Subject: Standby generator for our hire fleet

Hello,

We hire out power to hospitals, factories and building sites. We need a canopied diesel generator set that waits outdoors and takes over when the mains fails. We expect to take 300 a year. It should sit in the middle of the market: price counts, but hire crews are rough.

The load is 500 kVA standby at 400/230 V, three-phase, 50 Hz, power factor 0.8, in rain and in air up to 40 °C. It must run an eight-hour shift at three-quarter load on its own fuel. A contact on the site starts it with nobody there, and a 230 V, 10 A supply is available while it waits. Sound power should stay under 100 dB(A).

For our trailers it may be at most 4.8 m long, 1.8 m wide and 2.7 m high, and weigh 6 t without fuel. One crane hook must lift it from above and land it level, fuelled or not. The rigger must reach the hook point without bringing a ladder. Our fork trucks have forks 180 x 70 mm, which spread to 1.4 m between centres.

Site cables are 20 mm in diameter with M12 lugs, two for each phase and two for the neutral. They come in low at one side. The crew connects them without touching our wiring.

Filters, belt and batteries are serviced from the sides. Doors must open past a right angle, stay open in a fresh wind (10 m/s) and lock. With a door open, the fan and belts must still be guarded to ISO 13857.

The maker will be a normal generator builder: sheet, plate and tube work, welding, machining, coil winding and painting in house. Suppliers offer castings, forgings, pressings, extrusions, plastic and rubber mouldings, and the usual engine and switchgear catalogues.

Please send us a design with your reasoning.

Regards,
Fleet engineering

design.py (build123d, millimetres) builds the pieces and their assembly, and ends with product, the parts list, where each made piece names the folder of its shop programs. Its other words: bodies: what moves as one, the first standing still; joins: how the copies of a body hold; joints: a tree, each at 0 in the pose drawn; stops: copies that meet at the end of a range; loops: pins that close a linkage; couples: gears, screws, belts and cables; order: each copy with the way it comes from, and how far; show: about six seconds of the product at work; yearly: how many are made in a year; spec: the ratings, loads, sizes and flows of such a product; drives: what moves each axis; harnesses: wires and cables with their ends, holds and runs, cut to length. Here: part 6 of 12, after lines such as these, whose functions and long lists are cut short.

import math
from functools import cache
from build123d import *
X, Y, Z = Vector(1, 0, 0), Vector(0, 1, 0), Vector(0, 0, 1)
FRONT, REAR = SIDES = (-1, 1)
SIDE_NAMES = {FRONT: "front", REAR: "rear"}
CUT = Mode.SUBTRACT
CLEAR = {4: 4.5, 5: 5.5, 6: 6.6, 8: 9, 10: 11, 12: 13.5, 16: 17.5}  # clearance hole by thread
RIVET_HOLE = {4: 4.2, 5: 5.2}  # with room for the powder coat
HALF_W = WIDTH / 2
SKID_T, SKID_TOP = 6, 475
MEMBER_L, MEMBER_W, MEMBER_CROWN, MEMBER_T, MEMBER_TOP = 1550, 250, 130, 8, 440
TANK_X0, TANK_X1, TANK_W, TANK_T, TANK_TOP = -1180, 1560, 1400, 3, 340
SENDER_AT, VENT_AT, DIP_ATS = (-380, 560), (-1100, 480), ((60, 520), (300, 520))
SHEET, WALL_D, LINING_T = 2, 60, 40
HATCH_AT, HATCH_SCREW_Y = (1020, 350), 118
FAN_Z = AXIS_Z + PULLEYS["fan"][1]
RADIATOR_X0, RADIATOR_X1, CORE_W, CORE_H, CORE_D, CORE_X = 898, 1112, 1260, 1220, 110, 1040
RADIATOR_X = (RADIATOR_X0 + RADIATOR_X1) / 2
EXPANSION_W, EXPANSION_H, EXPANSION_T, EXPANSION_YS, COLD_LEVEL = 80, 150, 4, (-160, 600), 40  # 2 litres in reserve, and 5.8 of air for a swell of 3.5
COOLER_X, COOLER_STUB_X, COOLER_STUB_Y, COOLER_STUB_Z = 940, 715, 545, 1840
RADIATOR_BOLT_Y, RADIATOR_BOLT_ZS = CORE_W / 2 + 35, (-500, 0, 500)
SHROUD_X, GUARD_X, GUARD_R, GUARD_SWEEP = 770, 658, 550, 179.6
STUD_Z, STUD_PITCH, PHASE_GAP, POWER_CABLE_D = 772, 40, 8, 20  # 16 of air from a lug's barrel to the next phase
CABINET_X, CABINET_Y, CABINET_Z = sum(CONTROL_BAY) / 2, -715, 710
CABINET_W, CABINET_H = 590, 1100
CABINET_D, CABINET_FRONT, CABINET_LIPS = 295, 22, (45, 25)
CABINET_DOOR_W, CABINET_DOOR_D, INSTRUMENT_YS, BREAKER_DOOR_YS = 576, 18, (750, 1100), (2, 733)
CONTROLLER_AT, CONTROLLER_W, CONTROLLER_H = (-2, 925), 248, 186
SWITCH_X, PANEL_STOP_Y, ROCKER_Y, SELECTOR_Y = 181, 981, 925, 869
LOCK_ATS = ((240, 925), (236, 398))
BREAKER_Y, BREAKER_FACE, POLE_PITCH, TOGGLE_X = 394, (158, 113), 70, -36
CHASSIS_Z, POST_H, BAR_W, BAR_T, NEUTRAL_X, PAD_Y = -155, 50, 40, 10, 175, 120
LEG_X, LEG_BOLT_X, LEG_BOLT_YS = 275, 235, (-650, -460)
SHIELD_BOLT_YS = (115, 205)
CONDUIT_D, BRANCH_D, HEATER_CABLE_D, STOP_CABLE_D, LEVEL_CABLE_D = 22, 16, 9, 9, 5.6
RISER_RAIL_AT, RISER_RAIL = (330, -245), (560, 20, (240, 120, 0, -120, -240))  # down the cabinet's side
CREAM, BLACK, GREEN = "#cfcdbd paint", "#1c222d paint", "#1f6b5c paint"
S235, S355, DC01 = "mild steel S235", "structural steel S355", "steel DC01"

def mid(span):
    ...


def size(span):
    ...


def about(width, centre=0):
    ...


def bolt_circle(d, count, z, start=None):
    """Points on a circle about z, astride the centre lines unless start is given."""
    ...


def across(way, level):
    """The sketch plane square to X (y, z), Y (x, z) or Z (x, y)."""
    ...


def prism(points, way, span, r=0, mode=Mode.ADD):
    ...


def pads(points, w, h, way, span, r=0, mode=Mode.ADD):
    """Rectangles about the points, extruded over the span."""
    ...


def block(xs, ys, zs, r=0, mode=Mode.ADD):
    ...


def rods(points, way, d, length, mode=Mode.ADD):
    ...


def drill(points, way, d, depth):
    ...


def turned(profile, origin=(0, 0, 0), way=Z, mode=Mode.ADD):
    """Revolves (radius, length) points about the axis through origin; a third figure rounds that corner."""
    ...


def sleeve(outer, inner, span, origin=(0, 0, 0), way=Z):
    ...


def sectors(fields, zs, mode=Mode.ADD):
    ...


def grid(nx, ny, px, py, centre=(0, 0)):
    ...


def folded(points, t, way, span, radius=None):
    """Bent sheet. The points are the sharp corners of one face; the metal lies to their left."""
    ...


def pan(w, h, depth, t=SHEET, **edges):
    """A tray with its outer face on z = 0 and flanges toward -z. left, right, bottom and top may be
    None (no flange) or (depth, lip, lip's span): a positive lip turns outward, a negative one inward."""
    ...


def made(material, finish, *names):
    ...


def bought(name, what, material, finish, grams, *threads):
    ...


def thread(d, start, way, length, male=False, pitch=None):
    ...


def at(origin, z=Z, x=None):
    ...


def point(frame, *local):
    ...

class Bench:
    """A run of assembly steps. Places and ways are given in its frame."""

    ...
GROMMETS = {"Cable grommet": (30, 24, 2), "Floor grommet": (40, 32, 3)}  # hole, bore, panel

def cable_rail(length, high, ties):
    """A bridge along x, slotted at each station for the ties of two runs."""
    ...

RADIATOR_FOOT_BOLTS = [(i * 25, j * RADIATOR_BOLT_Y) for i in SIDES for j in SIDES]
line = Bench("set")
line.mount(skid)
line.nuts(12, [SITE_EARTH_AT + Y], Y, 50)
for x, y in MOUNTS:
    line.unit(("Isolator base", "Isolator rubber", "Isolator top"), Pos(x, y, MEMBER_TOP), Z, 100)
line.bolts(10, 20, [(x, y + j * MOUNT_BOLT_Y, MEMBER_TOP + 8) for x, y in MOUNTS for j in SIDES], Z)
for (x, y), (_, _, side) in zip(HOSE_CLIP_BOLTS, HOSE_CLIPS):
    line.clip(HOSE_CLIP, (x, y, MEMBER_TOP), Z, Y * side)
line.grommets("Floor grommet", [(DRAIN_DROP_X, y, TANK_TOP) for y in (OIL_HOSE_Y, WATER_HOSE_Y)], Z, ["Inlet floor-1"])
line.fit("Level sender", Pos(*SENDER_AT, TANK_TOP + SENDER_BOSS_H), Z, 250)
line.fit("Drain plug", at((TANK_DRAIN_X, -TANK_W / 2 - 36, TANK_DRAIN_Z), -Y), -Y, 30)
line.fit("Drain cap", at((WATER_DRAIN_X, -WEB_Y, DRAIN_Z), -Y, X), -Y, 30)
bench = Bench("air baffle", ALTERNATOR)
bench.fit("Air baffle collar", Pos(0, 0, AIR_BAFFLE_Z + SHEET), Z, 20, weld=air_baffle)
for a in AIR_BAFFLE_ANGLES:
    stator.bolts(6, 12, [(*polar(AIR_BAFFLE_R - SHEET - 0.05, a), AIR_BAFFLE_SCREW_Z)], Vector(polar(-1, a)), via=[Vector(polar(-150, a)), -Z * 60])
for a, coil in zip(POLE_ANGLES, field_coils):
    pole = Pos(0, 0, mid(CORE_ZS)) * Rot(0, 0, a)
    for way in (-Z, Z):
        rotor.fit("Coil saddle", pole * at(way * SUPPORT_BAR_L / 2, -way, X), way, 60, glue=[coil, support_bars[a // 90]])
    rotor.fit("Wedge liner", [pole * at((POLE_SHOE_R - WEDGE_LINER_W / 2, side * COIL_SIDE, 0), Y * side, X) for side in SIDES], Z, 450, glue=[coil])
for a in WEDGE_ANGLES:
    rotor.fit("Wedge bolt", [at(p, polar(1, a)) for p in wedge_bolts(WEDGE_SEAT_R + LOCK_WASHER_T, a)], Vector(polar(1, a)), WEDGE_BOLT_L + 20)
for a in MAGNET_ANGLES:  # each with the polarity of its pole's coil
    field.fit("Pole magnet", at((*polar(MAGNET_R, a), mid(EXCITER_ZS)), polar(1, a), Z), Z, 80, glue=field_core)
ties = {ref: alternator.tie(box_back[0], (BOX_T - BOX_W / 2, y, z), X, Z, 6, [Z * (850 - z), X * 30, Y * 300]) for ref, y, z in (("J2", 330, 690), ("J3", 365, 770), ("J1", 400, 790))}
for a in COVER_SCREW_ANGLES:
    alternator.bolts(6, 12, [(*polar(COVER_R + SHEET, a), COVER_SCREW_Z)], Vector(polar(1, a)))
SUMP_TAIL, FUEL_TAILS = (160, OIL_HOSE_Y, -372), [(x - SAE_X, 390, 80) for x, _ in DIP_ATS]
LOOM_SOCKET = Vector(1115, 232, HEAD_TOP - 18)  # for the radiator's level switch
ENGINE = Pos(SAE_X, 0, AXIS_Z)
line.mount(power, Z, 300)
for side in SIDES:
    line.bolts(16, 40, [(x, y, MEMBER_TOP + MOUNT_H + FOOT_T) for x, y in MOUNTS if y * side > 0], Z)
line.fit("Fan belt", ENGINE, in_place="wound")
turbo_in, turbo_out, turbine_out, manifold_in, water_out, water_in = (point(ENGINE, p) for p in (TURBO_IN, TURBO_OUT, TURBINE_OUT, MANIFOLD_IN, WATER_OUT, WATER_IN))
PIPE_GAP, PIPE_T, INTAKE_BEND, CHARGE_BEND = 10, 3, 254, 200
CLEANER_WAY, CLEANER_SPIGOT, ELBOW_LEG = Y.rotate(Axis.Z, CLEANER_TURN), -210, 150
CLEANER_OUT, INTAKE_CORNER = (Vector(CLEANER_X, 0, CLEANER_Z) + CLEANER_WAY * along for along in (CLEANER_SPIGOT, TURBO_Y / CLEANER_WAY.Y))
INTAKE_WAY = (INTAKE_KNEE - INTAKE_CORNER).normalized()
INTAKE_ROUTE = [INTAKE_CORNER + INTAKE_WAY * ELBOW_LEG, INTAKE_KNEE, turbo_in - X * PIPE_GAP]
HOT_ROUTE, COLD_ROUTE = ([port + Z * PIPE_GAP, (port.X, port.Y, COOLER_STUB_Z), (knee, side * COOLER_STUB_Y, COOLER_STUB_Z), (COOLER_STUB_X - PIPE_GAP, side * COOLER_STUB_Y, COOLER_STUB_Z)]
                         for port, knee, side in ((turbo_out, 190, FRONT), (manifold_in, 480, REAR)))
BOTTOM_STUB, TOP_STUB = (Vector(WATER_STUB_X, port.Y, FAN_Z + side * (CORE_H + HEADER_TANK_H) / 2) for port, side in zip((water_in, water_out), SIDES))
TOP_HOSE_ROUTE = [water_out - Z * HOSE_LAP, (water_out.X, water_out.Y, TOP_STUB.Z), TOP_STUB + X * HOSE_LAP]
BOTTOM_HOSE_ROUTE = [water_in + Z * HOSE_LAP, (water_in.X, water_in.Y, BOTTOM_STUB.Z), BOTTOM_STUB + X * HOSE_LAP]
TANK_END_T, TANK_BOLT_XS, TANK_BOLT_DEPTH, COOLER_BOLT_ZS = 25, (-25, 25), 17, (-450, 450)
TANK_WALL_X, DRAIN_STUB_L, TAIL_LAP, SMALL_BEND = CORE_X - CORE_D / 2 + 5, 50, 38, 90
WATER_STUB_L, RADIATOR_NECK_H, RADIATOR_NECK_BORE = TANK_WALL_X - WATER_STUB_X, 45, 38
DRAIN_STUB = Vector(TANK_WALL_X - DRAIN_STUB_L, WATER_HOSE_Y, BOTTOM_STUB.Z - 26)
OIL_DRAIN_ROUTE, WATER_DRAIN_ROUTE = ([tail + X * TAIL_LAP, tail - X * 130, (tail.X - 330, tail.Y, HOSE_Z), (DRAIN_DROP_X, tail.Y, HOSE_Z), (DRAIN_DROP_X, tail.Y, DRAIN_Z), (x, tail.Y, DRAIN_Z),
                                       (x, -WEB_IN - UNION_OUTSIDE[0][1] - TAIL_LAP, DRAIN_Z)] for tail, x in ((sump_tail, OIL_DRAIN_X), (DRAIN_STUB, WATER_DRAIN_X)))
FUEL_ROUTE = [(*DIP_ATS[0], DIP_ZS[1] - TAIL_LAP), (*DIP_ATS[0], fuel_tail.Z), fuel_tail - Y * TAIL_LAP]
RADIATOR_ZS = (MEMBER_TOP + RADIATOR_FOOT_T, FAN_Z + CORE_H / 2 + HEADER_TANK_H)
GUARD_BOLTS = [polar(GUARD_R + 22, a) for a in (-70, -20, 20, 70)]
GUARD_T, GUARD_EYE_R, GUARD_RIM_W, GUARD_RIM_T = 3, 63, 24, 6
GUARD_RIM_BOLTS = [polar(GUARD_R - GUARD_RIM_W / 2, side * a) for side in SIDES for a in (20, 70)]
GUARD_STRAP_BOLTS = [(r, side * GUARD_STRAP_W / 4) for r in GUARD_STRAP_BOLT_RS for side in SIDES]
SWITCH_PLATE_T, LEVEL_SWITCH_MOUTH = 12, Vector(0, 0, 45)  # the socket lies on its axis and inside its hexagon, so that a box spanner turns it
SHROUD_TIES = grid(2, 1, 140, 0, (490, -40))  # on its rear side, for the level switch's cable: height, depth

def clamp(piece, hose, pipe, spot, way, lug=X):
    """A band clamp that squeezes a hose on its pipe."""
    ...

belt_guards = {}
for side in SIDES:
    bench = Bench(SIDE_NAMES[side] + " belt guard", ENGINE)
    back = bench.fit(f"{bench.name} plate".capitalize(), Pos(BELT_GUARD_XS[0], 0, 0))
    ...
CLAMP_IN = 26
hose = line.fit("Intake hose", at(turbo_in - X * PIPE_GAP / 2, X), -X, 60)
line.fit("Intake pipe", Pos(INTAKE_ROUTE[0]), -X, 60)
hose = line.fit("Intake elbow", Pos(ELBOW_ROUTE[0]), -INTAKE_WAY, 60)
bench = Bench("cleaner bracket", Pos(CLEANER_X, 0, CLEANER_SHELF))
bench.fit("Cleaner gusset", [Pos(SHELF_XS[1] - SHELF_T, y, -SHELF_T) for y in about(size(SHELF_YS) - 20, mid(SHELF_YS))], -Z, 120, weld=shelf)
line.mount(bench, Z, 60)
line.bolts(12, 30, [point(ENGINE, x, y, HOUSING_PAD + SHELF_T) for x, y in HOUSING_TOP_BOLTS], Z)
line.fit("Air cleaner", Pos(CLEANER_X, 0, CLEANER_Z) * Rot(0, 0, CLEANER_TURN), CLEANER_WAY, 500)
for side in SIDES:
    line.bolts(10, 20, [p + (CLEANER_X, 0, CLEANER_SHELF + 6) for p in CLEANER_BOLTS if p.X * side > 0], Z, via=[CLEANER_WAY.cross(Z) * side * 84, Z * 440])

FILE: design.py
clamp("Intake clamp", hose, "Air cleaner-1", CLEANER_OUT + CLEANER_WAY * CLAMP_IN, -CLEANER_WAY, CLEANER_WAY.cross(Z))
clamp("Intake clamp", hose, "Intake pipe-1", INTAKE_ROUTE[0] + INTAKE_WAY * CLAMP_IN, INTAKE_WAY, Y)
for piece, route, port, unit in (("Hot charge pipe", HOT_ROUTE, turbo_out, "Turbo compressor-1"), ("Cold charge pipe", COLD_ROUTE, manifold_in, "Engine block-1")):
    hose = line.fit("Charge hose", Pos(port + Z * PIPE_GAP / 2), Z, 60)
    bench = Bench(piece.lower())
    pipe = bench.fit(piece, Pos(route[0]))[0]
    for mouth, out in ((route[0], -Z), (route[-1], X)):
        bench.fit("Hose bead", at(mouth, -out), out, 20, weld=[pipe])
    line.mount(bench, Z, 60)
    clamp("Charge clamp", hose, unit, port - Z * CLAMP_IN, Z, -Y)
    clamp("Charge clamp", hose, pipe, route[0] + Z * CLAMP_IN, Z, -Y)
cooler_hoses = line.fit("Charge hose", [at(Vector(route[-1]) + X * PIPE_GAP / 2, X) for route in (HOT_ROUTE, COLD_ROUTE)], X, 60)
top_hose = line.fit("Top hose", Pos(TOP_HOSE_ROUTE[0]), Z, 60)

radiator = Bench("radiator")
core = radiator.fit("Radiator core", Pos(CORE_X, 0, FAN_Z))
for piece, stub, way in (("Bottom tank", BOTTOM_STUB, -Z), ("Top tank", TOP_STUB, Z)):
    tank = radiator.fit(piece, at(Vector(CORE_X, 0, FAN_Z) + way * CORE_H / 2, way, X), way, 50, weld=core)
    radiator.fit("Header tank end", [at((CORE_X, side * CORE_W / 2, stub.Z), Y * side, X) for side in SIDES], way, 120, weld=tank + core)
    radiator.fit("Water stub", at(stub, X), -X, 50, weld=tank)
radiator.fit("Drain stub", at(DRAIN_STUB, X), -X, 50, weld=["Bottom tank-1"])
expansion = radiator.fit("Expansion tank", Pos(CORE_X, 0, RADIATOR_ZS[1]), Z, 50, weld=tank)
for side, piece, y in zip(SIDES, ("Expansion tank end", "Level switch plate"), EXPANSION_YS):
    radiator.fit(piece, at((CORE_X, y, RADIATOR_ZS[1] + EXPANSION_H / 2), Y * side, X * -side), Y * side, 50, weld=expansion + tank)
radiator.fit("Radiator neck", Pos(CORE_X, HATCH_AT[1], RADIATOR_ZS[1] + EXPANSION_H), Z, EXPANSION_H, weld=expansion)
radiator.fit("Radiator cap", Pos(CORE_X, HATCH_AT[1], RADIATOR_ZS[1] + EXPANSION_H + RADIATOR_NECK_H), Z, 30)
LEVEL_SWITCH = at((CORE_X, EXPANSION_YS[1] + SWITCH_PLATE_T, RADIATOR_ZS[1] + COLD_LEVEL / 2), Y, X)
level_switch = radiator.fit("Coolant level switch", LEVEL_SWITCH, Y, 50)[0]
for side in SIDES:
    bench = Bench(SIDE_NAMES[side] + " radiator side")
    upright = bench.fit("Radiator side", at((RADIATOR_X, side * CORE_W / 2, FAN_Z), Z, X * side))
    bench.fit("Radiator foot", Pos(RADIATOR_X, side * RADIATOR_BOLT_Y, MEMBER_TOP), -Z, 30, weld=upright)
    radiator.mount(bench, Y * side, 60)
    outside = side * (CORE_W / 2 + 4)
    radiator.bolts(8, 16, [(CORE_X + x, outside, stub.Z) for x in TANK_BOLT_XS for stub in (BOTTOM_STUB, TOP_STUB)], Y * side)
    if side == FRONT:
        radiator.fit("Charge cooler", Pos(COOLER_X, 0, FAN_Z), -X, 120)
    radiator.bolts(10, 20, [(COOLER_X, outside, FAN_Z + z) for z in COOLER_BOLT_ZS], Y * side)
bench = Bench("shroud")
shroud = bench.fit("Fan shroud", at((SHROUD_X, 0, FAN_Z), -X, -Y))
bench.standard("Clinch nut M6", "CLINCH M6", [(SHROUD_X + SHEET, side * u, FAN_Z + v) for side in SIDES for u, v in GUARD_BOLTS], X, 10, "zinc steel", press=shroud)
radiator.mount(bench, -X, 220)
radiator.bolts(8, 16, [(RADIATOR_X0 - SHEET, side * RADIATOR_BOLT_Y, FAN_Z + z) for side in SIDES for z in RADIATOR_BOLT_ZS], -X)
line.mount(radiator, X, 250)
for side in SIDES:
    line.bolts(10, 20, [(RADIATOR_X + x, y, RADIATOR_ZS[0]) for x, y in RADIATOR_FOOT_BOLTS if y * side > 0], Z, via=[Z * 40, Y * side * 200])
for hose, route, pipe in zip(cooler_hoses, (HOT_ROUTE, COLD_ROUTE), ("Hot charge pipe-1", "Cold charge pipe-1")):
    clamp("Charge clamp", [hose], pipe, Vector(route[-1]) - X * CLAMP_IN, X, Y)
    clamp("Charge clamp", [hose], "Charge cooler-1", Vector(route[-1]) + X * (PIPE_GAP + CLAMP_IN), X, Y)
for side in SIDES:
    bench = Bench(SIDE_NAMES[side] + " fan guard")
    rim = bench.fit("Guard rim", at((GUARD_X + GUARD_T, 0, FAN_Z), X, Y * side))
    band = bench.fit("Guard band", at((GUARD_X + GUARD_T, 0, FAN_Z), X, Y * side), X, 30, weld=rim)
    bench.fit("Guard flange", at((SHROUD_X - SHEET, 0, FAN_Z), X, Y * side), X, 30, weld=band)
    line.mount(bench, Vector(0, 3 * side, -1).normalized(), 670)  # passed in under the charge pipe
    for group in (GUARD_BOLTS[:3], GUARD_BOLTS[3:]):
        line.bolts(6, 12, [(SHROUD_X - SHEET, side * u, FAN_Z + v) for u, v in group], -X)
GUARD = at((GUARD_X, 0, FAN_Z), X, Y)
for turn, straps, side, drop in ((0, (0, 90), REAR, 300), (90, (180,), FRONT, 300), (270, (270,), REAR, 0), (180, (), FRONT, 0)):
    bench, quarter = Bench(f"guard quarter at {turn}", GUARD), Rot(0, 0, turn)
    edges = {a % 360: [point(Rot(0, 0, a), p) for p in GUARD_STRAP_BOLTS if p[1] * hand > 0] for a, hand in ((turn, 1), (turn + 90, -1))}
    face = bench.fit("Guard face", quarter)
    for a in straps:
        flipped = a == turn
        bench.fit("Guard strap", Pos(0, 0, GUARD_T + GUARD_RIM_T * flipped) * Rot(0, 0, a) * Rot(180 * flipped, 0, 0), Z, 20, weld=face)
        del edges[a]
    line.mount(bench, -X, 20, via=[Y * side * 100, -Z * drop, Y * side * 600])
    for spot in [point(GUARD * quarter, p) for p in GUARD_RIM_BOLTS if p[1] > 0]:
        line.bolts(6, 12, [spot], -X, via=[Z * 500 if spot.Z > FAN_Z + GUARD_R / 2 else Y * (side * HALF_W - spot.Y)])  # past the charge pipe
    if edges:
        line.bolts(6, 12, [point(GUARD, p) for edge in edges.values() for p in edge], -X)

for side, (band, screws) in belt_guards.items():
    line.fit("Belt guard", ENGINE * band, Y * side, 402, [-X * 100, Y * side * 300])
    for spot, out in screws:
        line.bolts(6, 12, [point(ENGINE, spot)], out)
water_hoses = line.fit("Bottom hose", Pos(BOTTOM_HOSE_ROUTE[0]), in_place="threaded") + top_hose
for k, (hose, stub, port) in enumerate(zip(water_hoses, (BOTTOM_STUB, TOP_STUB), (water_in + Z * CLAMP_IN, water_out - Z * CLAMP_IN))):
    clamp("Hose clamp", [hose], "Engine block-1", port, Z, -X)
    clamp("Hose clamp", [hose], f"Water stub-{k + 1}", stub + X * CLAMP_IN, X, Z)
ties = {f"shroud{k}": line.hold((SHROUD_X - depth, (CORE_W + LEVEL_CABLE_D) / 2, FAN_Z + z), Z, tie=shroud[0]) for k, (z, depth) in enumerate(SHROUD_TIES[::-1])}
line.harness("Coolant level cable", {"switch": line.end(level_switch, "Deutsch 2", point(LEVEL_SWITCH, LEVEL_SWITCH_MOUTH), Y, X), "loom": line.end("Engine loom-1", "Deutsch 2", point(ENGINE, LOOM_SOCKET), Y, X)},
             [line.run("switch", (RADIATOR_X0 + 40, CORE_W / 2 + 90, RADIATOR_ZS[1] + 20), (RADIATOR_X0 - 50, CORE_W / 2 + 50, RADIATOR_ZS[1]), *ties, (SHROUD_X - 20, CORE_W / 2 + 20, FAN_Z + 320), "loom")], holds=ties,
             cables=[{"kind": "2x0.75 cable", "d": LEVEL_CABLE_D, "from": "switch", "to": "loom", "cores": [["COOLANT LEVEL", "1", "1", "brown", 0.1], ["SENSOR RETURN", "2", "2", "blue", 0.1]]}])

SMALL_CLAMP_IN = 12
bought("Fuel hose", "braided diesel hose 16 x 26, 10 bar, cut to length", "rubber NBR", "black rubber", 340)
bought("Oil drain hose", "braided oil hose 19 x 29, 10 bar, cut to length", "rubber NBR", "black rubber", 980)
bought("Coolant drain hose", "braided coolant hose 19 x 29, 6 bar, cut to length", "rubber EPDM", "black rubber", 1700)
for k, (spot, tail) in enumerate(zip(DIP_ATS, FUEL_TAILS)):  # supply and return
    foot = Vector(*spot, FUEL_ROUTE[0][2])
    hose = line.fit("Fuel hose", Pos(foot), in_place="threaded")
    clamp("Fuel clamp", hose, f"Dip tube-{k + 1}", foot + Z * SMALL_CLAMP_IN, Z, Y)
    clamp("Fuel clamp", hose, "Fuel filters-1", point(ENGINE, tail) - Y * (TAIL_LAP - SMALL_CLAMP_IN), -Y)
for k, (piece, route, source) in enumerate((("Oil drain hose", OIL_DRAIN_ROUTE, "Oil sump-1"), ("Coolant drain hose", WATER_DRAIN_ROUTE, "Drain stub-1"))):
    hose = line.fit(piece, Pos(route[0]), in_place="threaded")
    clamp("Drain clamp", hose, source, route[0] - X * SMALL_CLAMP_IN, X, -Y)
    clamp("Drain clamp", hose, f"Drain union-{k + 1}", Vector(route[-1]) + Y * SMALL_CLAMP_IN, Y, -Z)


# ================================================================ Control cabinet
made(DC01, CREAM, "Cabinet body", "Cabinet top", "Cabinet shelf", "Cabinet floor", "Instrument door", "Breaker door", "Shield bracket", "Cabinet cable rail")
made("galvanised steel DX51D", "zinc steel", "Breaker chassis")
made(S235, BLACK, "Long cabinet leg", "Short cabinet leg")
made("copper ETP", "tin", "Line bar", "Load bar", "Neutral bar", "Earth bar", "Neutral link")
made("G10 laminate", "#b9b46a plastic", "Bar brace", "Lower cable cleat", "Cleat spacer", "Upper cable cleat")
made("G10 laminate", "#b9b46a plastic", "Rear load clamp", "Middle load clamp", "Front load clamp")
made("rubber EPDM", "black rubber", "Load seal")
made("PC", "clear", "Terminal shield")
CABINET = at((CABINET_X, CABINET_Y, CABINET_Z), -Y, X)
CABINET_IN, SHELF_Y = CABINET_W / 2 - SHEET, 765
HINGE_PIN_L, HINGE_ARM_L = 10, 30
PIVOT_IN = 7  # the doors' hinge axis, from the left edge and from the face
BAR_Z0 = CHASSIS_Z + POST_H
POLE_XS = (-POLE_PITCH, 0, POLE_PITCH)
BAR_FOOT, BAR_POST_Y, BAR_KNEE, BAR_REACH, CT_Y = 110, 220, 655, 115, 560
BAR_XS = POLE_XS + (NEUTRAL_X,)
LUG_HOLES = (20, 60)  # bar end 40
CHASSIS_W, CHASSIS_YS = 420, (156, 620)
CHASSIS_BOLTS = grid(2, 2, CHASSIS_W + 42, 380, (0, mid(CHASSIS_YS)))
BREAKER_SCREWS = grid(2, 2, POLE_PITCH, 200, (0, BREAKER_Y))
BREAKER_PADS = [(x, side * PAD_Y) for x in POLE_XS for side in SIDES]
BAR_POSTS = [(x, BAR_POST_Y) for x in BAR_XS]
BRACE_XS, BRACE_YS, BRACE_T, BRACE_RAIL, BRACE_CORNER = (-160, NEUTRAL_X + 20), (CT_Y - 20, 626), 10, 32, 6
BRACE_WINDOW = (about(224), (BRACE_YS[0] - BRACE_CORNER, BRACE_YS[1] - BRACE_RAIL))
BRACE_POSTS, BRACE_BOLTS = [(BRACE_XS[0] + 20, CT_Y), (NEUTRAL_X, CT_Y)], [(x, BRACE_YS[1] - BRACE_RAIL / 2) for x in POLE_XS]
NEUTRAL_LINK_X = NEUTRAL_X + 60  # on a tab of its own, beside the site's lugs
LOAD_OPENING, LOAD_ROWS = ((-92, 197), (-142, -60)), about(40, BAR_Z0 + BAR_T / 2)  # two cables under each bar; their lugs pass the opening
LOAD_CLAMPS = {"Rear load clamp": (-175, LOAD_ROWS[0]), "Middle load clamp": LOAD_ROWS, "Front load clamp": (LOAD_ROWS[1], -50)}
LOAD_CLAMP_XS, LOAD_CLAMP_T, LOAD_CLAMP_BOLT_XS, LOAD_CLAMP_SCREWS = (-117, 217), 20, (-105, 35, 205), [(-35, -163), (125, -163)]
LOAD_SEAT_D, LOAD_EARTH_GLAND = POWER_CABLE_D - 0.4, (20, 0, -235)  # the jaws open for cables up to 24
LOAD_SEAL_T, LOAD_SEAL_LAP = 3, 12
EARTH_BAR_Y, EARTH_BOLT_XS, EARTH_HOLE_XS, EARTH_BAR_OFF, EARTH_BAR_T = BAR_FOOT + LUG_HOLES[0], (-150, 150), (-80, -40, 0, 40, 80), 35, 5
BACK = SHEET - CABINET_D
EARTH_FACE = BACK + EARTH_BAR_OFF + EARTH_BAR_T
EARTH_GROMMET, SHELF_GROMMET = (EARTH_HOLE_XS[0], SHEET, EARTH_FACE + 9), (-262, SHELF_Y, -235)
CABLE_OPENING, CABLE_ROWS = ((-120, 205), (580, 690)), about(BAR_T + POWER_CABLE_D, BAR_KNEE - BAR_T / 2)  # a spanner passes under the lugs until the cleat closes it
CLEAT_XS, CLEAT_T, CLEAT_SEAT_D, CLEAT_BOLT_XS, CLEAT_BOLT_DEPTH = about(size(CABLE_OPENING[0]) + 24, mid(CABLE_OPENING[0])), 20, POWER_CABLE_D - 0.4, (-35, 122), 26
CLEATS = {"Lower cable cleat": (555, CABLE_ROWS[0]), "Cleat spacer": CABLE_ROWS, "Upper cable cleat": (CABLE_ROWS[1], 705)}
CLEAT_SCREWS, CLEAT_CORNER = [(x, 567) for x in about(280, mid(CLEAT_XS))], 2
GLAND_SPOTS = {cable: (d, (CABINET_W / 2, 790, z)) for cable, d, z in (("engine", 32, -256), ("heater", 16, -215), ("stop", 16, -182))}
SITE_GLAND, SITE_GLAND_AT = 32, (CABINET_W / 2, 790, -136)  # for the site's 230 V supply and remote start
SENSE_SCREW_Z, METERING_Y, METERING_TIE_XS = -26, 604, (-185, -115, -40, 30, 110)
EARTH_TIES, TRIP_TIE = grid(4, 1, 125, 0, (360, -198)), (140, 510)  # on the chassis' left flange (y, z) and on its face
SHELF_TIES = {cable: (x, GLAND_SPOTS[cable][1][2]) for cable, x in (("engine", 205), ("stop", 150))} | {"site": (205, SITE_GLAND_AT[2]), "can": (45, -170)}
CT_TERMINALS, TRIP_TERMINALS = Vector(0, 17.5, -28), Vector(1.5 * POLE_PITCH, 70, -135)
DUCT_W, DUCT_D, DUCT_X = 30, 60, -262
DUCTS, DUCT_YS, FINGER_PITCH, FINGER_GAP = {"Middle duct": 460, "Top duct": 230, "Side duct": 230}, (916, 1078), 12.5, 7
DUCT_EXITS = {"Side duct": [(DUCT_YS[1] + DUCT_W / 2 - y, 1, DUCT_W) for y in DUCT_YS]}  # along, side, width
DUCT_SPOTS = [(piece, Pos(DUCT_X + DUCT_W / 2, y, BACK)) for piece, y in zip(DUCTS, DUCT_YS)] + [("Side duct", at((DUCT_X, DUCT_YS[1] + DUCT_W / 2, BACK), Z, -Y))]
MODULE, RAIL_FACE = 17.8, BACK + 7.5
RAIL_DEVICES = {  # width, height, depth, front, shoulder, ways, their pitch
    "Sensing breaker": (3 * MODULE, 85, 68, 45, 44, 3, MODULE), "Control breaker": (MODULE, 85, 68, 45, 44, 1, MODULE), "Engine breaker": (MODULE, 85, 68, 45, 44, 1, MODULE),
    "Site breaker": (2 * MODULE, 85, 68, 45, 44, 2, MODULE), "Relay": (2 * MODULE, 85, 64, 30, 34, 4, 7.5), "Battery charger": (105, 90, 55, 45, 40, 4, 7.5),
    "Return block": (80, 48, 42, 30, 31.5, 10, 7.5), "Earth block": (50, 48, 42, 30, 31.5, 6, 7.5),
    "Test block": (33, 72, 50, 36, 36, 4, 8.2), "Through terminal": (24.8, 47.7, 42, 33.4, 31.5, 4, 6.2), "Earth terminal": (6.2, 47.7, 42, 33.4, 31.5, 1, 6.2), "End stop": (9.5, 45, 30, 24, 18, 0, 0)}
CONTROLLER_PLUGS = {"io": (-60, 10), "volts": (15, 7), "amps": (65, 4)}  # place, ways; every second way of the voltage plug is blank
CONTROLLER_TOP, CONTROLLER_PLUG_Z, CONTACT_REAR, CONTACT_PITCH = 79, -30, -47, 22
CAN_PLUG, CAN_WAYS, CAN_CABLE_D = Vector(-109, 40, CONTROLLER_PLUG_Z), 3, 5  # in the controller's side: high, low and screen
DEVICE_RAIL_YS, DEVICE_RAIL_XS = (850, 1000), (-220, 220)  # the rivets stand at the inner ends of the last slots
SHIELD_PLANE, SHIELD_YS, SHIELD_T, SHIELD_BOLT_Z = -34, (27, 728), 3, -50  # behind the sweep of the lock's cam
BREAKER_FRONT = SHIELD_PLANE - 1
SHIELD_XS = (CABINET_LIPS[0] - CABINET_W / 2 + 2, CABINET_W / 2 - CABINET_LIPS[1] - 2)
BRACKET_SCREWS, SHELF_SCREWS = grid(2, 2, 464, 130, (0, mid(SHIELD_BOLT_YS))), grid(2, 1, 400, 0, (0, SHIELD_YS[1] - 16))
TOGGLE_PIVOT, TOGGLE_SWING = (TOGGLE_X, -8, -22), 40


def make_cabinet_body():
    half, front = CABINET_W / 2, -CABINET_FRONT
    with BuildPart() as body:
        folded([(CABINET_LIPS[0] - half, front), (-half, front), (-half, -CABINET_D), (half, -CABINET_D), (half, front), (half - CABINET_LIPS[1], front)], SHEET, Y, (0, CABINET_H))
        back = (-CABINET_D, SHEET - CABINET_D)
        block(*CABLE_OPENING, back, 20, CUT)  # cables from the alternator
        drill([(x, y, back[0]) for x, y in CLEAT_SCREWS], Z, 8.7, SHEET)  # for clinch nuts
        drill([(x, y, back[0]) for x, y in CHASSIS_BOLTS + [(x, EARTH_BAR_Y) for x in EARTH_BOLT_XS]], Z, CLEAR[8], SHEET)
        drill([(x, y, back[0]) for x in DEVICE_RAIL_XS for y in DEVICE_RAIL_YS], Z, RIVET_HOLE[5], SHEET)
        drill([(-half, y, SHIELD_BOLT_Z) for y in SHIELD_BOLT_YS], X, CLEAR[6], CABINET_W)
        drill([point(spot, x, 0, 0) for piece, spot in DUCT_SPOTS for x in duct_rivets(piece)], -Z, RIVET_HOLE[4], SHEET)
        for d, spot in (*GLAND_SPOTS.values(), (SITE_GLAND, SITE_GLAND_AT)):
            drill([spot], -X, d + 0.3, SHEET)
    return body.part


def make_cabinet_cable_rail():
    return cable_rail(*RISER_RAIL)


def cleat_seats(name):
    return [(x, y) for x in BAR_XS for y in CABLE_ROWS if y in CLEATS[name]]


def cable_jaw(xs, ys, t, seats, seat_d, bolt_xs, screws):
    """One of three jaws that bolts draw together; the one that is screwed down has the threads."""
    tops = [(x, ys[1], t / 2) for x in bolt_xs]
    with BuildPart() as jaw:
        block(xs, ys, (0, t), CLEAT_CORNER)
        drill(seats, Z, seat_d, t)
        if screws:
            drill(tops, -Y, 8, CLEAT_BOLT_DEPTH)  # tapped M8
            drill(screws, Z, CLEAR[6], t)
        else:
            drill(tops, -Y, CLEAR[8], size(ys))
    return jaw.part


def make_cable_cleat(name):
    """Three of them close the opening and squeeze the alternator's cables"""
    return cable_jaw(CLEAT_XS, CLEATS[name], CLEAT_T, cleat_seats(name), CLEAT_SEAT_D, CLEAT_BOLT_XS, CLEAT_SCREWS * (name == "Lower cable cleat"))


def load_seats(name):
    return [(x, z) for x in BAR_XS for z in LOAD_ROWS if z in LOAD_CLAMPS[name]]


def make_load_clamp(name):
    """Three of them close the floor and grip the site's cables; their bolts face the breaker door"""
    return cable_jaw(LOAD_CLAMP_XS, LOAD_CLAMPS[name], LOAD_CLAMP_T, load_seats(name), LOAD_SEAT_D, LOAD_CLAMP_BOLT_XS, LOAD_CLAMP_SCREWS * (name == "Rear load clamp"))


def make_load_seal():
    cables = load_seats("Middle load clamp")
    with BuildPart() as seal:  # closes the floor until the cables are pushed through its slits
        block(*[about(size(span) + 2 * LOAD_SEAL_LAP, mid(span)) for span in LOAD_OPENING], (0, LOAD_SEAL_T), 15)
        for w, h in ((LOAD_SEAT_D, 2), (2, LOAD_SEAT_D)):
            pads(cables, w, h, Z, (0, LOAD_SEAL_T), mode=CUT)
    return seal.part


def cabinet_deck(flange, front=-CABINET_FRONT):
    """A plate across the cabinet under y = 0, with a flange down (or, if negative, over y = 0 and up) between the lips."""
    way, zs = math.copysign(1, flange), (BACK, front - 4)
    pads([(0, mid(zs))], 2 * CABINET_IN, size(zs), Y, (0, -way * SHEET), 2.5)
    folded([(0, front - 10), (0, front), (-flange, front)][:: int(way)], SHEET, X, (CABINET_LIPS[0] - CABINET_W / 2 + 0.5, CABINET_W / 2 - CABINET_LIPS[1] - 0.5))


def tie_bridges(points, upright, way, span):
    """Pairs of slots, with a bridge between them for a cable tie."""
    slots = [(u + side * 6, v) if upright else (u, v + side * 6) for u, v in points for side in SIDES]
    pads(slots, *((4, 8) if upright else (8, 4)), way, span, 1.5, CUT)


def make_cabinet_top():
    with BuildPart() as deck:
        cabinet_deck(25)
    return deck.part


def make_cabinet_shelf():
    with BuildPart() as deck:
        cabinet_deck(66, SHIELD_PLANE)
        drill([(x, y - SHELF_Y, SHIELD_PLANE) for x, y in SHELF_SCREWS], -Z, 5, SHEET)  # tapped M5
        drill([Vector(SHELF_GROMMET) - Y * SHELF_Y], -Y, GROMMETS["Cable grommet"][0], SHEET)  # for wires
        tie_bridges(SHELF_TIES.values(), False, Y, (-SHEET, 0))
    return deck.part


def make_cabinet_floor():
    with BuildPart() as deck:
        cabinet_deck(-25)
        pads([tuple(map(mid, LOAD_OPENING))], *map(size, LOAD_OPENING), Y, (0, SHEET), 15, CUT)
        drill([(x, 0, z) for x, z in LOAD_CLAMP_SCREWS], Y, 8.7, SHEET)  # for clinch nuts
        drill([LOAD_EARTH_GLAND], Y, SITE_GLAND + 0.4, SHEET)
        drill([EARTH_GROMMET], -Y, GROMMETS["Cable grommet"][0], SHEET)
        drill([(side * LEG_BOLT_X, 0, CABINET_Y - y) for side in SIDES for y in LEG_BOLT_YS], Y, CLEAR[10], SHEET)
    return deck.part


def cabinet_leg(high, foot_hole):
    with BuildPart() as leg:
        folded([(60, 0), (0, 0), (0, -high), (60, -high)], SKID_T, Y, about(size(LEG_BOLT_YS) + 60))
        drill([(LEG_X - LEG_BOLT_X, y - mid(LEG_BOLT_YS), 0) for y in LEG_BOLT_YS], -Z, foot_hole, high)
    return leg.part


def make_long_cabinet_leg():
    return cabinet_leg(CABINET_Z - TANK_TOP, CLEAR[10])


def make_short_cabinet_leg():
    return cabinet_leg(CABINET_Z - MEMBER_TOP, CLEAR[10])


def make_instrument_door():
    y0, face = mid(INSTRUMENT_YS), (-SHEET, 0)
    with BuildPart() as door:
        pan(CABINET_DOOR_W, size(INSTRUMENT_YS), CABINET_DOOR_D)
        block(about(220, CONTROLLER_AT[0]), about(160, CONTROLLER_AT[1] - y0), face, mode=CUT)
        block(about(11, SWITCH_X), about(28, ROCKER_Y - y0), face, mode=CUT)
        drill([(x, y - y0, 0) for x, y in ((SWITCH_X, PANEL_STOP_Y), (SWITCH_X, SELECTOR_Y), LOCK_ATS[0])], -Z, 22.4, SHEET)  # 22 mm holes
    return door.part


def make_breaker_door():
    y0 = mid(BREAKER_DOOR_YS)
    with BuildPart() as door:
        pan(CABINET_DOOR_W, size(BREAKER_DOOR_YS), CABINET_DOOR_D)
        block(about(BREAKER_FACE[0] + 2), about(BREAKER_FACE[1] + 2, BREAKER_Y - y0), (-SHEET, 0), mode=CUT)
        drill([(LOCK_ATS[1][0], LOCK_ATS[1][1] - y0, 0)], -Z, 22.4, SHEET)
    return door.part


def make_cabinet_hinge_arm():
    lip, skin = PIVOT_IN - CABINET_FRONT, PIVOT_IN - SHEET
    with BuildPart() as arm:  # the door meets it when shut and when square
        prism([(0, -3), (6, -3), (6, -skin), (16, -skin), (16, lip), (30, lip), (30, lip + 3), (24, lip + 3), (24, skin), (8, skin), (6, 3), (0, 3)], Y, (-HINGE_ARM_L, 0))
        rods([(0, -HINGE_ARM_L, 0)], Y, 8, HINGE_ARM_L)
        rods([(0, 0, 0)], Y, 4, HINGE_PIN_L)
    return arm.part


def make_cabinet_hinge_leaf():
    with BuildPart() as leaf:
        rods([(0, 0, 0)], Y, 8, 20)
        block((0, 30), (0.2, 20), (2.5, PIVOT_IN - SHEET))
        drill([(0, 0, 0)], Y, 4.1, 21)
    return leaf.part


def make_lock_body():
    with BuildPart() as body:
        turned([(7.05, -18), (11, -18), (11, 0), (16, 0), (16, 9), (13, 14), (11.05, 14), (11.05, 8), (7.05, 8)])
    return body.part


def make_lock_plug():
    with BuildPart() as plug:
        turned([(0, -24.2), (7, -24.2), (7, 8.1), (11, 8.1), (11, 21), (0, 21)])
        block(about(1.6), about(9), (15, 21), mode=CUT)
    return plug.part


def make_lock_wing():
    with BuildPart() as wing:
        rods([(0, 0, 14.2)], Z, 28, 6)
        block(about(20), (-27, 0), (14.2, 20.2), 7)
        drill([(0, 0, 14)], Z, 22, 7)
    return wing.part


def make_lock_cam():
    with BuildPart() as cam:
        block((-9, 46), about(18), (-28.2, -24.2), 5)
    return cam.part


def ring_nut():
    with BuildPart() as nut:
        sleeve(28, 22, (-SHEET - 6, -SHEET))
        drill(bolt_circle(28.5, 12, -SHEET), -Z, 2.5, 6)
    return nut.part


def contact_block():
    with BuildPart() as contacts:
        block(about(29.5), about(29.5), (-19, -13), 2)
        drill([(0, 0, -17)], Z, 18, 4)
        pads([(0, 0)], 10, 38, Z, (CONTACT_REAR, -19))
        pads(grid(1, 2, 0, CONTACT_PITCH), 4.5, 4.5, Z, (CONTACT_REAR, CONTACT_REAR + 9), mode=CUT)
    return contacts.part


def device_body(collar, high, pocket, floor):
    with BuildPart() as body:  # 22 mm device
        turned([(0, -17), (9, -17), (9, -13), (11, -13), (11, 0), (collar / 2, 0), (collar / 2, high - 1.5), (collar / 2 - 1.5, high), (pocket / 2, high), (pocket / 2, floor), (0, floor)])
    return body.part


def mushroom(d):
    with BuildPart() as head:
        rods([(0, 0, 20)], Z, d, 17)
        fillet(head.edges().sort_by(Axis.Z)[-1], 7)
        rods([(0, 0, 3)], Z, 18, 17)
        sectors([(0.19 * d - 0.7, 0.19 * d + 0.7, a, a + 80) for a in (0, 120, 240)], (36.3, 37), CUT)
    return head.part


make_stop_button_contacts = make_selector_contacts = contact_block


def make_stop_button_body():
    return device_body(29.5, 11, 18.2, -2)


def make_selector_body():
    return device_body(30, 9, 23.2, 2)


def make_stop_button_head():
    return mushroom(40)


def make_panel_stop_head():
    return mushroom(30)


def make_selector_head():
    with BuildPart() as handle:
        rods([(0, 0, 2.1)], Z, 23, 7.5)
        with BuildSketch(across(Z, 9.3)):
            RectangleRounded(8, 27, 3.5, rotation=45)
        extrude(amount=15.7, taper=3)
    return handle.part


def make_rocker_switch():
    with BuildPart() as case:
        block(about(15), about(32), (0, 2), 1)
        block(about(10.8), about(27.8), (-20, 0))
        prism([(-14.5, -SHEET), (14.5, -SHEET), (13.9, -8), (-13.9, -8)], X, about(6))  # snap barbs
        block(about(9.4), about(23), (-6, 2), mode=CUT)
        drill([(-5.2, 0, 0)], X, 2.1, 10.4)
        pads(grid(1, 2, 0, 14), 4.8, 0.8, Z, (-27, -20))  # tabs
    return case.part


def make_rocker_key():
    with BuildPart() as key:
        prism([(-10.5, -2), (10.5, -2), (10.5, 3), (0, 3.5), (-10.5, 7)], X, about(9))
        rods([(-5.1, 0, 0)], X, 2, 10.2)
    return key.part


CONTROLLER_KEYS = [(x, -56, 14) for x, _ in grid(6, 1, 33, 0)] + [(-82.5, -20, 13), (82.5, -20, 13), (-82, 37, 10)] + [(u - 82, v + 37, 6) for u, v, _ in bolt_circle(31, 4, 0, 0)]
DISPLAY = ((-51, 94), (5, 69))


def bowed(w, h, bow, corner, zs, turn=0, mode=Mode.ADD):
    """A rectangle whose upper and lower sides bow out to h."""
    x, y = w / 2, h / 2 - bow
    outline = Face(Wire([Edge.make_line((x, -y), (x, y)), Edge.make_three_point_arc((x, y), (0, h / 2), (-x, y)),
                         Edge.make_line((-x, y), (-x, -y)), Edge.make_three_point_arc((-x, -y), (0, -h / 2), (x, -y))]))
    extrude(Pos(0, 0, zs[0]) * Rot(0, 0, turn) * outline.fillet_2d(corner, outline.vertices()), size(zs), dir=Z, mode=mode)


def make_controller():
    with BuildPart() as case:
        bowed(CONTROLLER_W, CONTROLLER_H, 6, 16, (0, 12))
        chamfer(case.edges().group_by(Axis.Z)[-1], 4)
        bowed(CONTROLLER_W - 22, CONTROLLER_H - 18, 5, 11, (12, 15))
        block(about(218), about(2 * CONTROLLER_TOP), (-42, 0), 4)
        for x, ways in CONTROLLER_PLUGS.values():
            pads([(x, CONTROLLER_PLUG_Z)], 5.08 * ways + 0.4, 15.4, Y, (CONTROLLER_TOP - 9, CONTROLLER_TOP), mode=CUT)
            pads(grid(ways, 1, 5.08, 0, (x, CONTROLLER_PLUG_Z)), 1, 1, Y, (CONTROLLER_TOP - 9, CONTROLLER_TOP - 1))
        pads([(CAN_PLUG.Y, CAN_PLUG.Z)], 5.08 * CAN_WAYS + 0.4, 15.4, X, (CAN_PLUG.X - 1, CAN_PLUG.X + 9), mode=CUT)
        pads(grid(CAN_WAYS, 1, 5.08, 0, (CAN_PLUG.Y, CAN_PLUG.Z)), 1, 1, X, (CAN_PLUG.X + 1, CAN_PLUG.X + 9))
        block(*DISPLAY, (13.5, 15), 3, CUT)
        for x, y, d in CONTROLLER_KEYS[-4:]:
            rods([(x, y, 15)], Z, d, 0.8)
    return case.part


def make_controller_display():
    with BuildPart() as glass:
        block(*DISPLAY, (13.5, 14.5), 3)
    return glass.part


def make_controller_keys():
    with BuildPart() as keys:
        for x, y, d in CONTROLLER_KEYS[:-4]:
            turned([(0, 0), (d / 2, 0), (d / 2 - 1, 1.2), (0, 1.2)], (x, y, 15))
    return keys.part


def make_controller_clip():
    with BuildPart() as clip:
        block(about(232), about(172), (-12, -SHEET), 6)
        block(about(218), about(158), (-12, -SHEET), 4, CUT)
    return clip.part


def make_breaker():
    x, y, z = TOGGLE_PIVOT
    with BuildPart() as case:
        block(about(3 * POLE_PITCH), about(280), (CHASSIS_Z, BREAKER_FRONT), 4)
        block(about(BREAKER_FACE[0]), about(BREAKER_FACE[1]), (BREAKER_FRONT, -2.5))
        block((-66, 56), (-46, 36), (-2.5, 4), 3)
        rods([(43, -28, 4), (43, -18, 4)], Z, 7, 1.5)  # test and trip buttons
        block((40, 49), (-5, -1), (2, 4), mode=CUT)
        block(about(0.8, -3), (-46, 36), (3, 4), mode=CUT)  # seams of the trip unit's cover, and its screw
        block((-3, 56), about(0.8, 22), (3, 4), mode=CUT)
        drill([(28, 29, 4)], -Z, 9, 2)
        rods([(28, 29, 2)], Z, 7, 1.5)
        block(about(1, 28), about(8, 29), (2.5, 4), mode=CUT)
        block(about(37, x), (-42, 26), (-40, 4), mode=CUT)
        drill([(x - 24, y, z)], X, 8.1, 48)
        pads([(u, math.copysign(125, v)) for u, v in BREAKER_PADS], 46, 56, Z, (BAR_Z0, BREAKER_FRONT), mode=CUT)
        drill([(u, v, BAR_Z0) for u, v in BREAKER_PADS], -Z, 12, 24)
        drill([TRIP_TERMINALS + Z * (4 * side) for side in SIDES], -X, 4.5, 9)
        drill([(u, v - BREAKER_Y, CHASSIS_Z) for u, v in BREAKER_SCREWS], Z, CLEAR[6], 20)
        drill([(u, v - BREAKER_Y, CHASSIS_Z + 20) for u, v in BREAKER_SCREWS], Z, 14, 110)
    return case.part


def make_breaker_toggle():
    with BuildPart() as toggle:  # down: off
        rods([(-23, 0, 0)], X, 8, 46)
        rods([(-17.5, 0, 0)], X, 32, 35)
        with Locations(Rot(TOGGLE_SWING / 2, 0, 0)):
            Box(35, 16, 62, align=(Align.CENTER, Align.CENTER, Align.MIN))
    return toggle.part


def make_breaker_chassis():
    y0, lip = mid(CHASSIS_YS), (CABINET_D - SHEET + CHASSIS_Z, 38, None)
    with BuildPart() as chassis:
        pan(CHASSIS_W, size(CHASSIS_YS), 0, 3, left=lip, right=lip, top=None, bottom=None)
        drill([(x, y - y0, 0) for x, y in BREAKER_SCREWS], -Z, 6, 3)  # tapped M6
        drill([(x, y - y0, 0) for x, y in BAR_POSTS], -Z, CLEAR[10], 3)
        drill([(x, y - y0, 0) for x, y in BRACE_POSTS], -Z, CLEAR[8], 3)
        drill([(x, y - y0, -lip[0]) for x, y in CHASSIS_BOLTS], Z, CLEAR[8], 3)
        tie_bridges([(x, METERING_Y - y0) for x in METERING_TIE_XS], False, Z, (-3, 0))
        tie_bridges([(TRIP_TIE[0], TRIP_TIE[1] - y0)], True, Z, (-3, 0))
        tie_bridges([(y - y0, z - CHASSIS_Z) for y, z in EARTH_TIES], False, X, (-CHASSIS_W / 2, 3 - CHASSIS_W / 2))
    return chassis.part


def insulator(high, d, insert):
    with BuildPart() as post:
        rods([(0, 0, 0)], Z, 4 * d, high)
        with BuildSketch(across(Z, 0.3 * high)):
            RegularPolygon(2.5 * d, 8)
        extrude(amount=0.4 * high)
        drill([(0, 0, 0), (0, 0, high - insert)], Z, d, insert)
    return post.part


def make_bar_insulator():
    return insulator(POST_H, 10, 17.5)


def make_brace_insulator():
    return insulator(POST_H - BRACE_T, 8, 15)


def make_bar_brace():
    zs = (0, BRACE_T)
    with BuildPart() as brace:  # bridges the current transformers and carries the upper ends of all four bars
        block(BRACE_XS, BRACE_YS, zs, BRACE_CORNER)
        block(*BRACE_WINDOW, zs, BRACE_CORNER, CUT)
        drill(BRACE_POSTS, Z, CLEAR[8], BRACE_T)
        drill(BRACE_BOLTS, Z, 8, BRACE_T)  # tapped M8
    return brace.part


def cranked_bar(start, holes):
    """Rises from start, then turns back toward the alternator's cables."""
    with BuildPart() as bar:
        folded([(BAR_KNEE, -BAR_REACH), (BAR_KNEE, BAR_T), (start, BAR_T)], BAR_T, X, about(BAR_W))
        drill([(0, BAR_KNEE, z - BAR_REACH) for z in LUG_HOLES], -Y, CLEAR[12], BAR_T)
        drill([(0, BAR_KNEE, SENSE_SCREW_Z)], -Y, 5, BAR_T)  # tapped M5
        for y, d in holes:
            drill([(0, y, 0)], Z, CLEAR[d], BAR_T)
    return bar.part


def make_line_bar():
    return cranked_bar(BREAKER_Y + PAD_Y - 20, [(BREAKER_Y + PAD_Y, 12), (BRACE_BOLTS[0][1], 8)])


def make_neutral_bar():
    tab = NEUTRAL_LINK_X - NEUTRAL_X
    with BuildPart() as bar:
        add(cranked_bar(BAR_FOOT, [(BAR_FOOT + y, 12) for y in LUG_HOLES] + [(BAR_POST_Y, 10), (CT_Y, 8)]))
        block((BAR_W / 2, tab + BAR_W / 2), about(BAR_W, EARTH_BAR_Y), (0, BAR_T))
        drill([(tab, EARTH_BAR_Y)], Z, CLEAR[12], BAR_T)
    return bar.part


def make_load_bar():
    with BuildPart() as bar:
        block(about(BAR_W), (BAR_FOOT, BREAKER_Y - PAD_Y + 20), (0, BAR_T))
        drill([(0, BAR_FOOT + y) for y in LUG_HOLES] + [(0, BREAKER_Y - PAD_Y)], Z, CLEAR[12], BAR_T)
        drill([(0, BAR_POST_Y)], Z, CLEAR[10], BAR_T)
    return bar.part


def make_earth_bar():
    with BuildPart() as bar:  # stands off the back wall
        folded([(-170, 0), (-120, 0), (-120, EARTH_BAR_OFF), (120, EARTH_BAR_OFF), (120, 0), (170, 0)], EARTH_BAR_T, Y, about(BAR_W))
        drill([(x, 0) for x in EARTH_BOLT_XS], Z, CLEAR[8], EARTH_BAR_T)
        drill([(x, 0, EARTH_BAR_OFF) for x in EARTH_HOLE_XS], Z, CLEAR[12], EARTH_BAR_T)
    return bar.part


def make_neutral_link():
    knee = NEUTRAL_LINK_X - 26
    with BuildPart() as link:  # earths the star point
        folded([(EARTH_HOLE_XS[-1] - 18, EARTH_FACE), (knee, EARTH_FACE), (knee, BAR_Z0 - EARTH_BAR_T), (NEUTRAL_LINK_X + BAR_W / 2, BAR_Z0 - EARTH_BAR_T)], EARTH_BAR_T, Y, about(BAR_W))
        drill([(x, 0, EARTH_FACE) for x in (EARTH_HOLE_XS[-1], NEUTRAL_LINK_X)], Z, CLEAR[12], BAR_Z0 - EARTH_FACE)
    return link.part


def make_current_transformer():
    with BuildPart() as case:
        pads([(0, 0)], 66, 80, Y, about(35), 10)
        pads([(0, 0.25)], BAR_W + 0.5, BAR_T + 0.5, Y, about(35), mode=CUT)
        drill([(0, 0, 0)], Z, 5, 40)
        pads(grid(2, 1, 12, 0, (0, CT_TERMINALS.Z)), 5, 5, Y, (CT_TERMINALS.Y - 9, CT_TERMINALS.Y), mode=CUT)
    return case.part


def make_device_rail():
    with BuildPart() as rail:  # DIN rail 35 x 7.5
        folded([(-17.5, 6.5), (-13.5, 6.5), (-13.5, 0), (13.5, 0), (13.5, 6.5), (17.5, 6.5)], 1, X, about(480))
        with BuildSketch():
            with GridLocations(25, 0, 19, 1):
                SlotOverall(15, 5.3)
        extrude(amount=1, mode=CUT)
    return rail.part


def rail_device(piece):
    w, h, deep, front, shoulder, ways, pitch = RAIL_DEVICES[piece]
    rows = [p for p in grid(ways, 2, pitch, h) if p[1] < 0 or ways < 4 or piece.endswith(("block", "terminal"))]
    with BuildPart() as case:  # DIN foot, the rail's face on z = 0
        block(about(w), about(h), (-5.5, shoulder))
        block(about(w), about(front), (0, deep))
        prism([(-17.6, -5.5), (17.6, -5.5), (16.8, -2.5), (16.8, 0), (-16.8, 0), (-16.8, -2.5)], X, about(w), mode=CUT)
        block(about(w), about(35.2), (-1.2, 0), mode=CUT)
        if ways:  # wire entries, and the screws above them
            pads(rows, 0.7 * min(pitch, 12), 16, Z, about(7, 0.55 * shoulder), mode=CUT)
            drill([(x, 0.8 * y, deep) for x, y in rows], -Z, 0.6 * min(pitch, 11), deep - shoulder + 4)
        if "breaker" in piece:
            prism([(-4, deep), (6, deep), (13, deep + 8), (9, deep + 11)], X, about(w - 5))
    return case.part


def duct_rivets(piece):
    return 40, DUCTS[piece] - 40

def duct(piece):
    length = DUCTS[piece]
    slots = grid(int(length / FINGER_PITCH), 1, FINGER_PITCH, 0, (length / 2, 0))
    with BuildPart() as trough:  # slotted wiring duct
        block((0, length), about(DUCT_W), (0, DUCT_D))
        block((0, length), about(DUCT_W - 3), (2, DUCT_D - 3), mode=CUT)
        pads(slots, FINGER_GAP, DUCT_W, Z, (9, DUCT_D - 7), mode=CUT)
        drill([(x, 0) for x in duct_rivets(piece)], Z, RIVET_HOLE[4], 2)
        block((0, length), about(DUCT_W - 4.7), (2, DUCT_D), mode=CUT)
        fingers = {(x + FINGER_PITCH / 2, side * DUCT_W / 2) for x, _ in slots[:-1] for along, side, w in DUCT_EXITS[piece] if abs(x + FINGER_PITCH / 2 - along) < w / 2 + 4}
        pads(sorted(fingers), FINGER_GAP, 6, Z, (9, DUCT_D - 7), mode=CUT)  # broken out where bundles leave
    return trough.part


def duct_lid(piece):
    xs = (1, DUCTS[piece] - 1)
    with BuildPart() as lid:
        block(xs, about(DUCT_W), (DUCT_D, DUCT_D + 1.5))
        for side in SIDES:  # beads that spring in under the fingers' tips
            prism([(side * (DUCT_W / 2 - y), DUCT_D - z) for y, z in ((2.4, 0), (2.4, 3), (1.6, 3), (1.6, 4), (2.6, 7), (3.6, 7), (3.6, 0))], X, xs)
    return lid.part


def make_weld_stud(d, length):
    with BuildPart() as stud:
        turned([(0, 0), (0.65 * d, 0), (0.65 * d, 1), (d / 2, 1), (d / 2, length), (0, length)])
    return stud.part


def make_shield_bracket():
    with BuildPart() as bracket:
        folded([(75, 0), (0, 0), (0, -32)], 3, Y, about(170))
        drill([(0, y - mid(SHIELD_BOLT_YS), SHIELD_BOLT_Z - SHIELD_PLANE) for y in SHIELD_BOLT_YS], X, 6, 3)  # tapped M6
        drill([(CABINET_IN - x, y - mid(SHIELD_BOLT_YS), 0) for x, y in BRACKET_SCREWS if x > 0], -Z, 5, 3)  # tapped M5
    return bracket.part


def make_terminal_shield():
    zs = (0, SHIELD_T)
    with BuildPart() as shield:  # covers all live bars when the door is open
        block(SHIELD_XS, SHIELD_YS, zs, 6)
        pads([(0, BREAKER_Y)], BREAKER_FACE[0] + 4, BREAKER_FACE[1] + 4, Z, zs, 3, CUT)
        drill(BRACKET_SCREWS + SHELF_SCREWS, Z, CLEAR[5], SHIELD_T)
    return shield.part


def device(kind, what, body_finish, head_finish):
    bought(f"{kind} body", what, "PA6", body_finish, 14, thread(22, (0, 0, 0), -Z, 13, True, 1.5))
    bought(f"{kind} head", what, "PA6", head_finish, 12)
    bought(f"{kind} contacts", what, "PA6", "grey plastic", 26)


def fit_device(bench, kind, spot, other_head=None):
    body, head = bench.unit((f"{kind} body", other_head or f"{kind} head"), spot, Z, 30)
    bench.fit("Lock nut", spot, -Z, 20)
    bench.fit(f"{kind} contacts", spot, -Z, 20)
    bench.held.remove(head)
    return body, head


STOP_BUTTON = "mushroom emergency stop, head 30 or 40, for a 22 mm hole, turn to release, one NC contact, IP65"
device("Stop button", STOP_BUTTON, "black plastic", "red plastic")
bought("Panel stop head", STOP_BUTTON, "PA6", "red plastic", 12)
device("Selector", "control-power selector, chrome bezel, for a 22 mm hole, off and on, 24 V 10 A", "chrome", "black plastic")
CONTROLLER, LOCK = "generator controller 8 to 35 V DC with display and keypad, cut-out 220 x 160", "quarter-turn wing lock with key, 22 mm"
BREAKER, ROCKER, CABINET_HINGE = "moulded-case breaker 3-pole 800 A 50 kA with shunt trip", "lit rocker switch 32 x 15, 24 V 10 A", "concealed weld-on lift-off cabinet hinge, 90 degrees"
bought("Controller", CONTROLLER, "PC-ABS", "#2b2e38 plastic", 620)
bought("Controller display", CONTROLLER, "PC", "#b9c4bd plastic", 60)
bought("Controller keys", CONTROLLER, "PC", "light grey plastic", 5)
bought("Controller clip", CONTROLLER, "PA6", "black plastic", 40)
bought("Rocker switch", ROCKER, "PA6", "black plastic", 6)
bought("Rocker key", ROCKER, "PC", "red plastic", 2)
bought("Lock body", LOCK, "zinc", "black paint", 45, thread(22, (0, 0, 0), -Z, 18, True, 1.5))
bought("Lock plug", LOCK, "zinc", "chrome", 45)
bought("Lock wing", LOCK, "zinc", "black paint", 15)
bought("Lock cam", LOCK, "steel", "zinc steel", 28)
bought("Lock nut", "ring nut M22 x 1.5, for locks and 22 mm devices", "steel", "zinc steel", 10, thread(22, (0, 0, -SHEET), -Z, 6, False, 1.5))
bought("Cabinet hinge arm", CABINET_HINGE, S235, CREAM, 80)
bought("Cabinet hinge leaf", CABINET_HINGE, S235, CREAM, 18)
bought("Breaker", BREAKER, "BMC", "light grey plastic", 9400, *[thread(12, (u, v, BAR_Z0), -Z, 24) for u, v in BREAKER_PADS])
bought("Breaker toggle", BREAKER, "PA6-GF30", "dark grey plastic", 80)
bought("Device rail", "slotted top-hat rail 35 x 7.5, EN 60715, 480 long", "galvanised steel DX51D", "zinc steel", 160)
bought("Bar insulator", "busbar insulator 50 high M10", "BMC with brass inserts", "red plastic", 155, thread(10, (0, 0, 0), Z, 17.5), thread(10, (0, 0, POST_H), -Z, 17.5))
bought("Brace insulator", "busbar insulator 40 high M8", "BMC with brass inserts", "red plastic", 80, thread(8, (0, 0, 0), Z, 15), thread(8, (0, 0, POST_H - BRACE_T), -Z, 15))
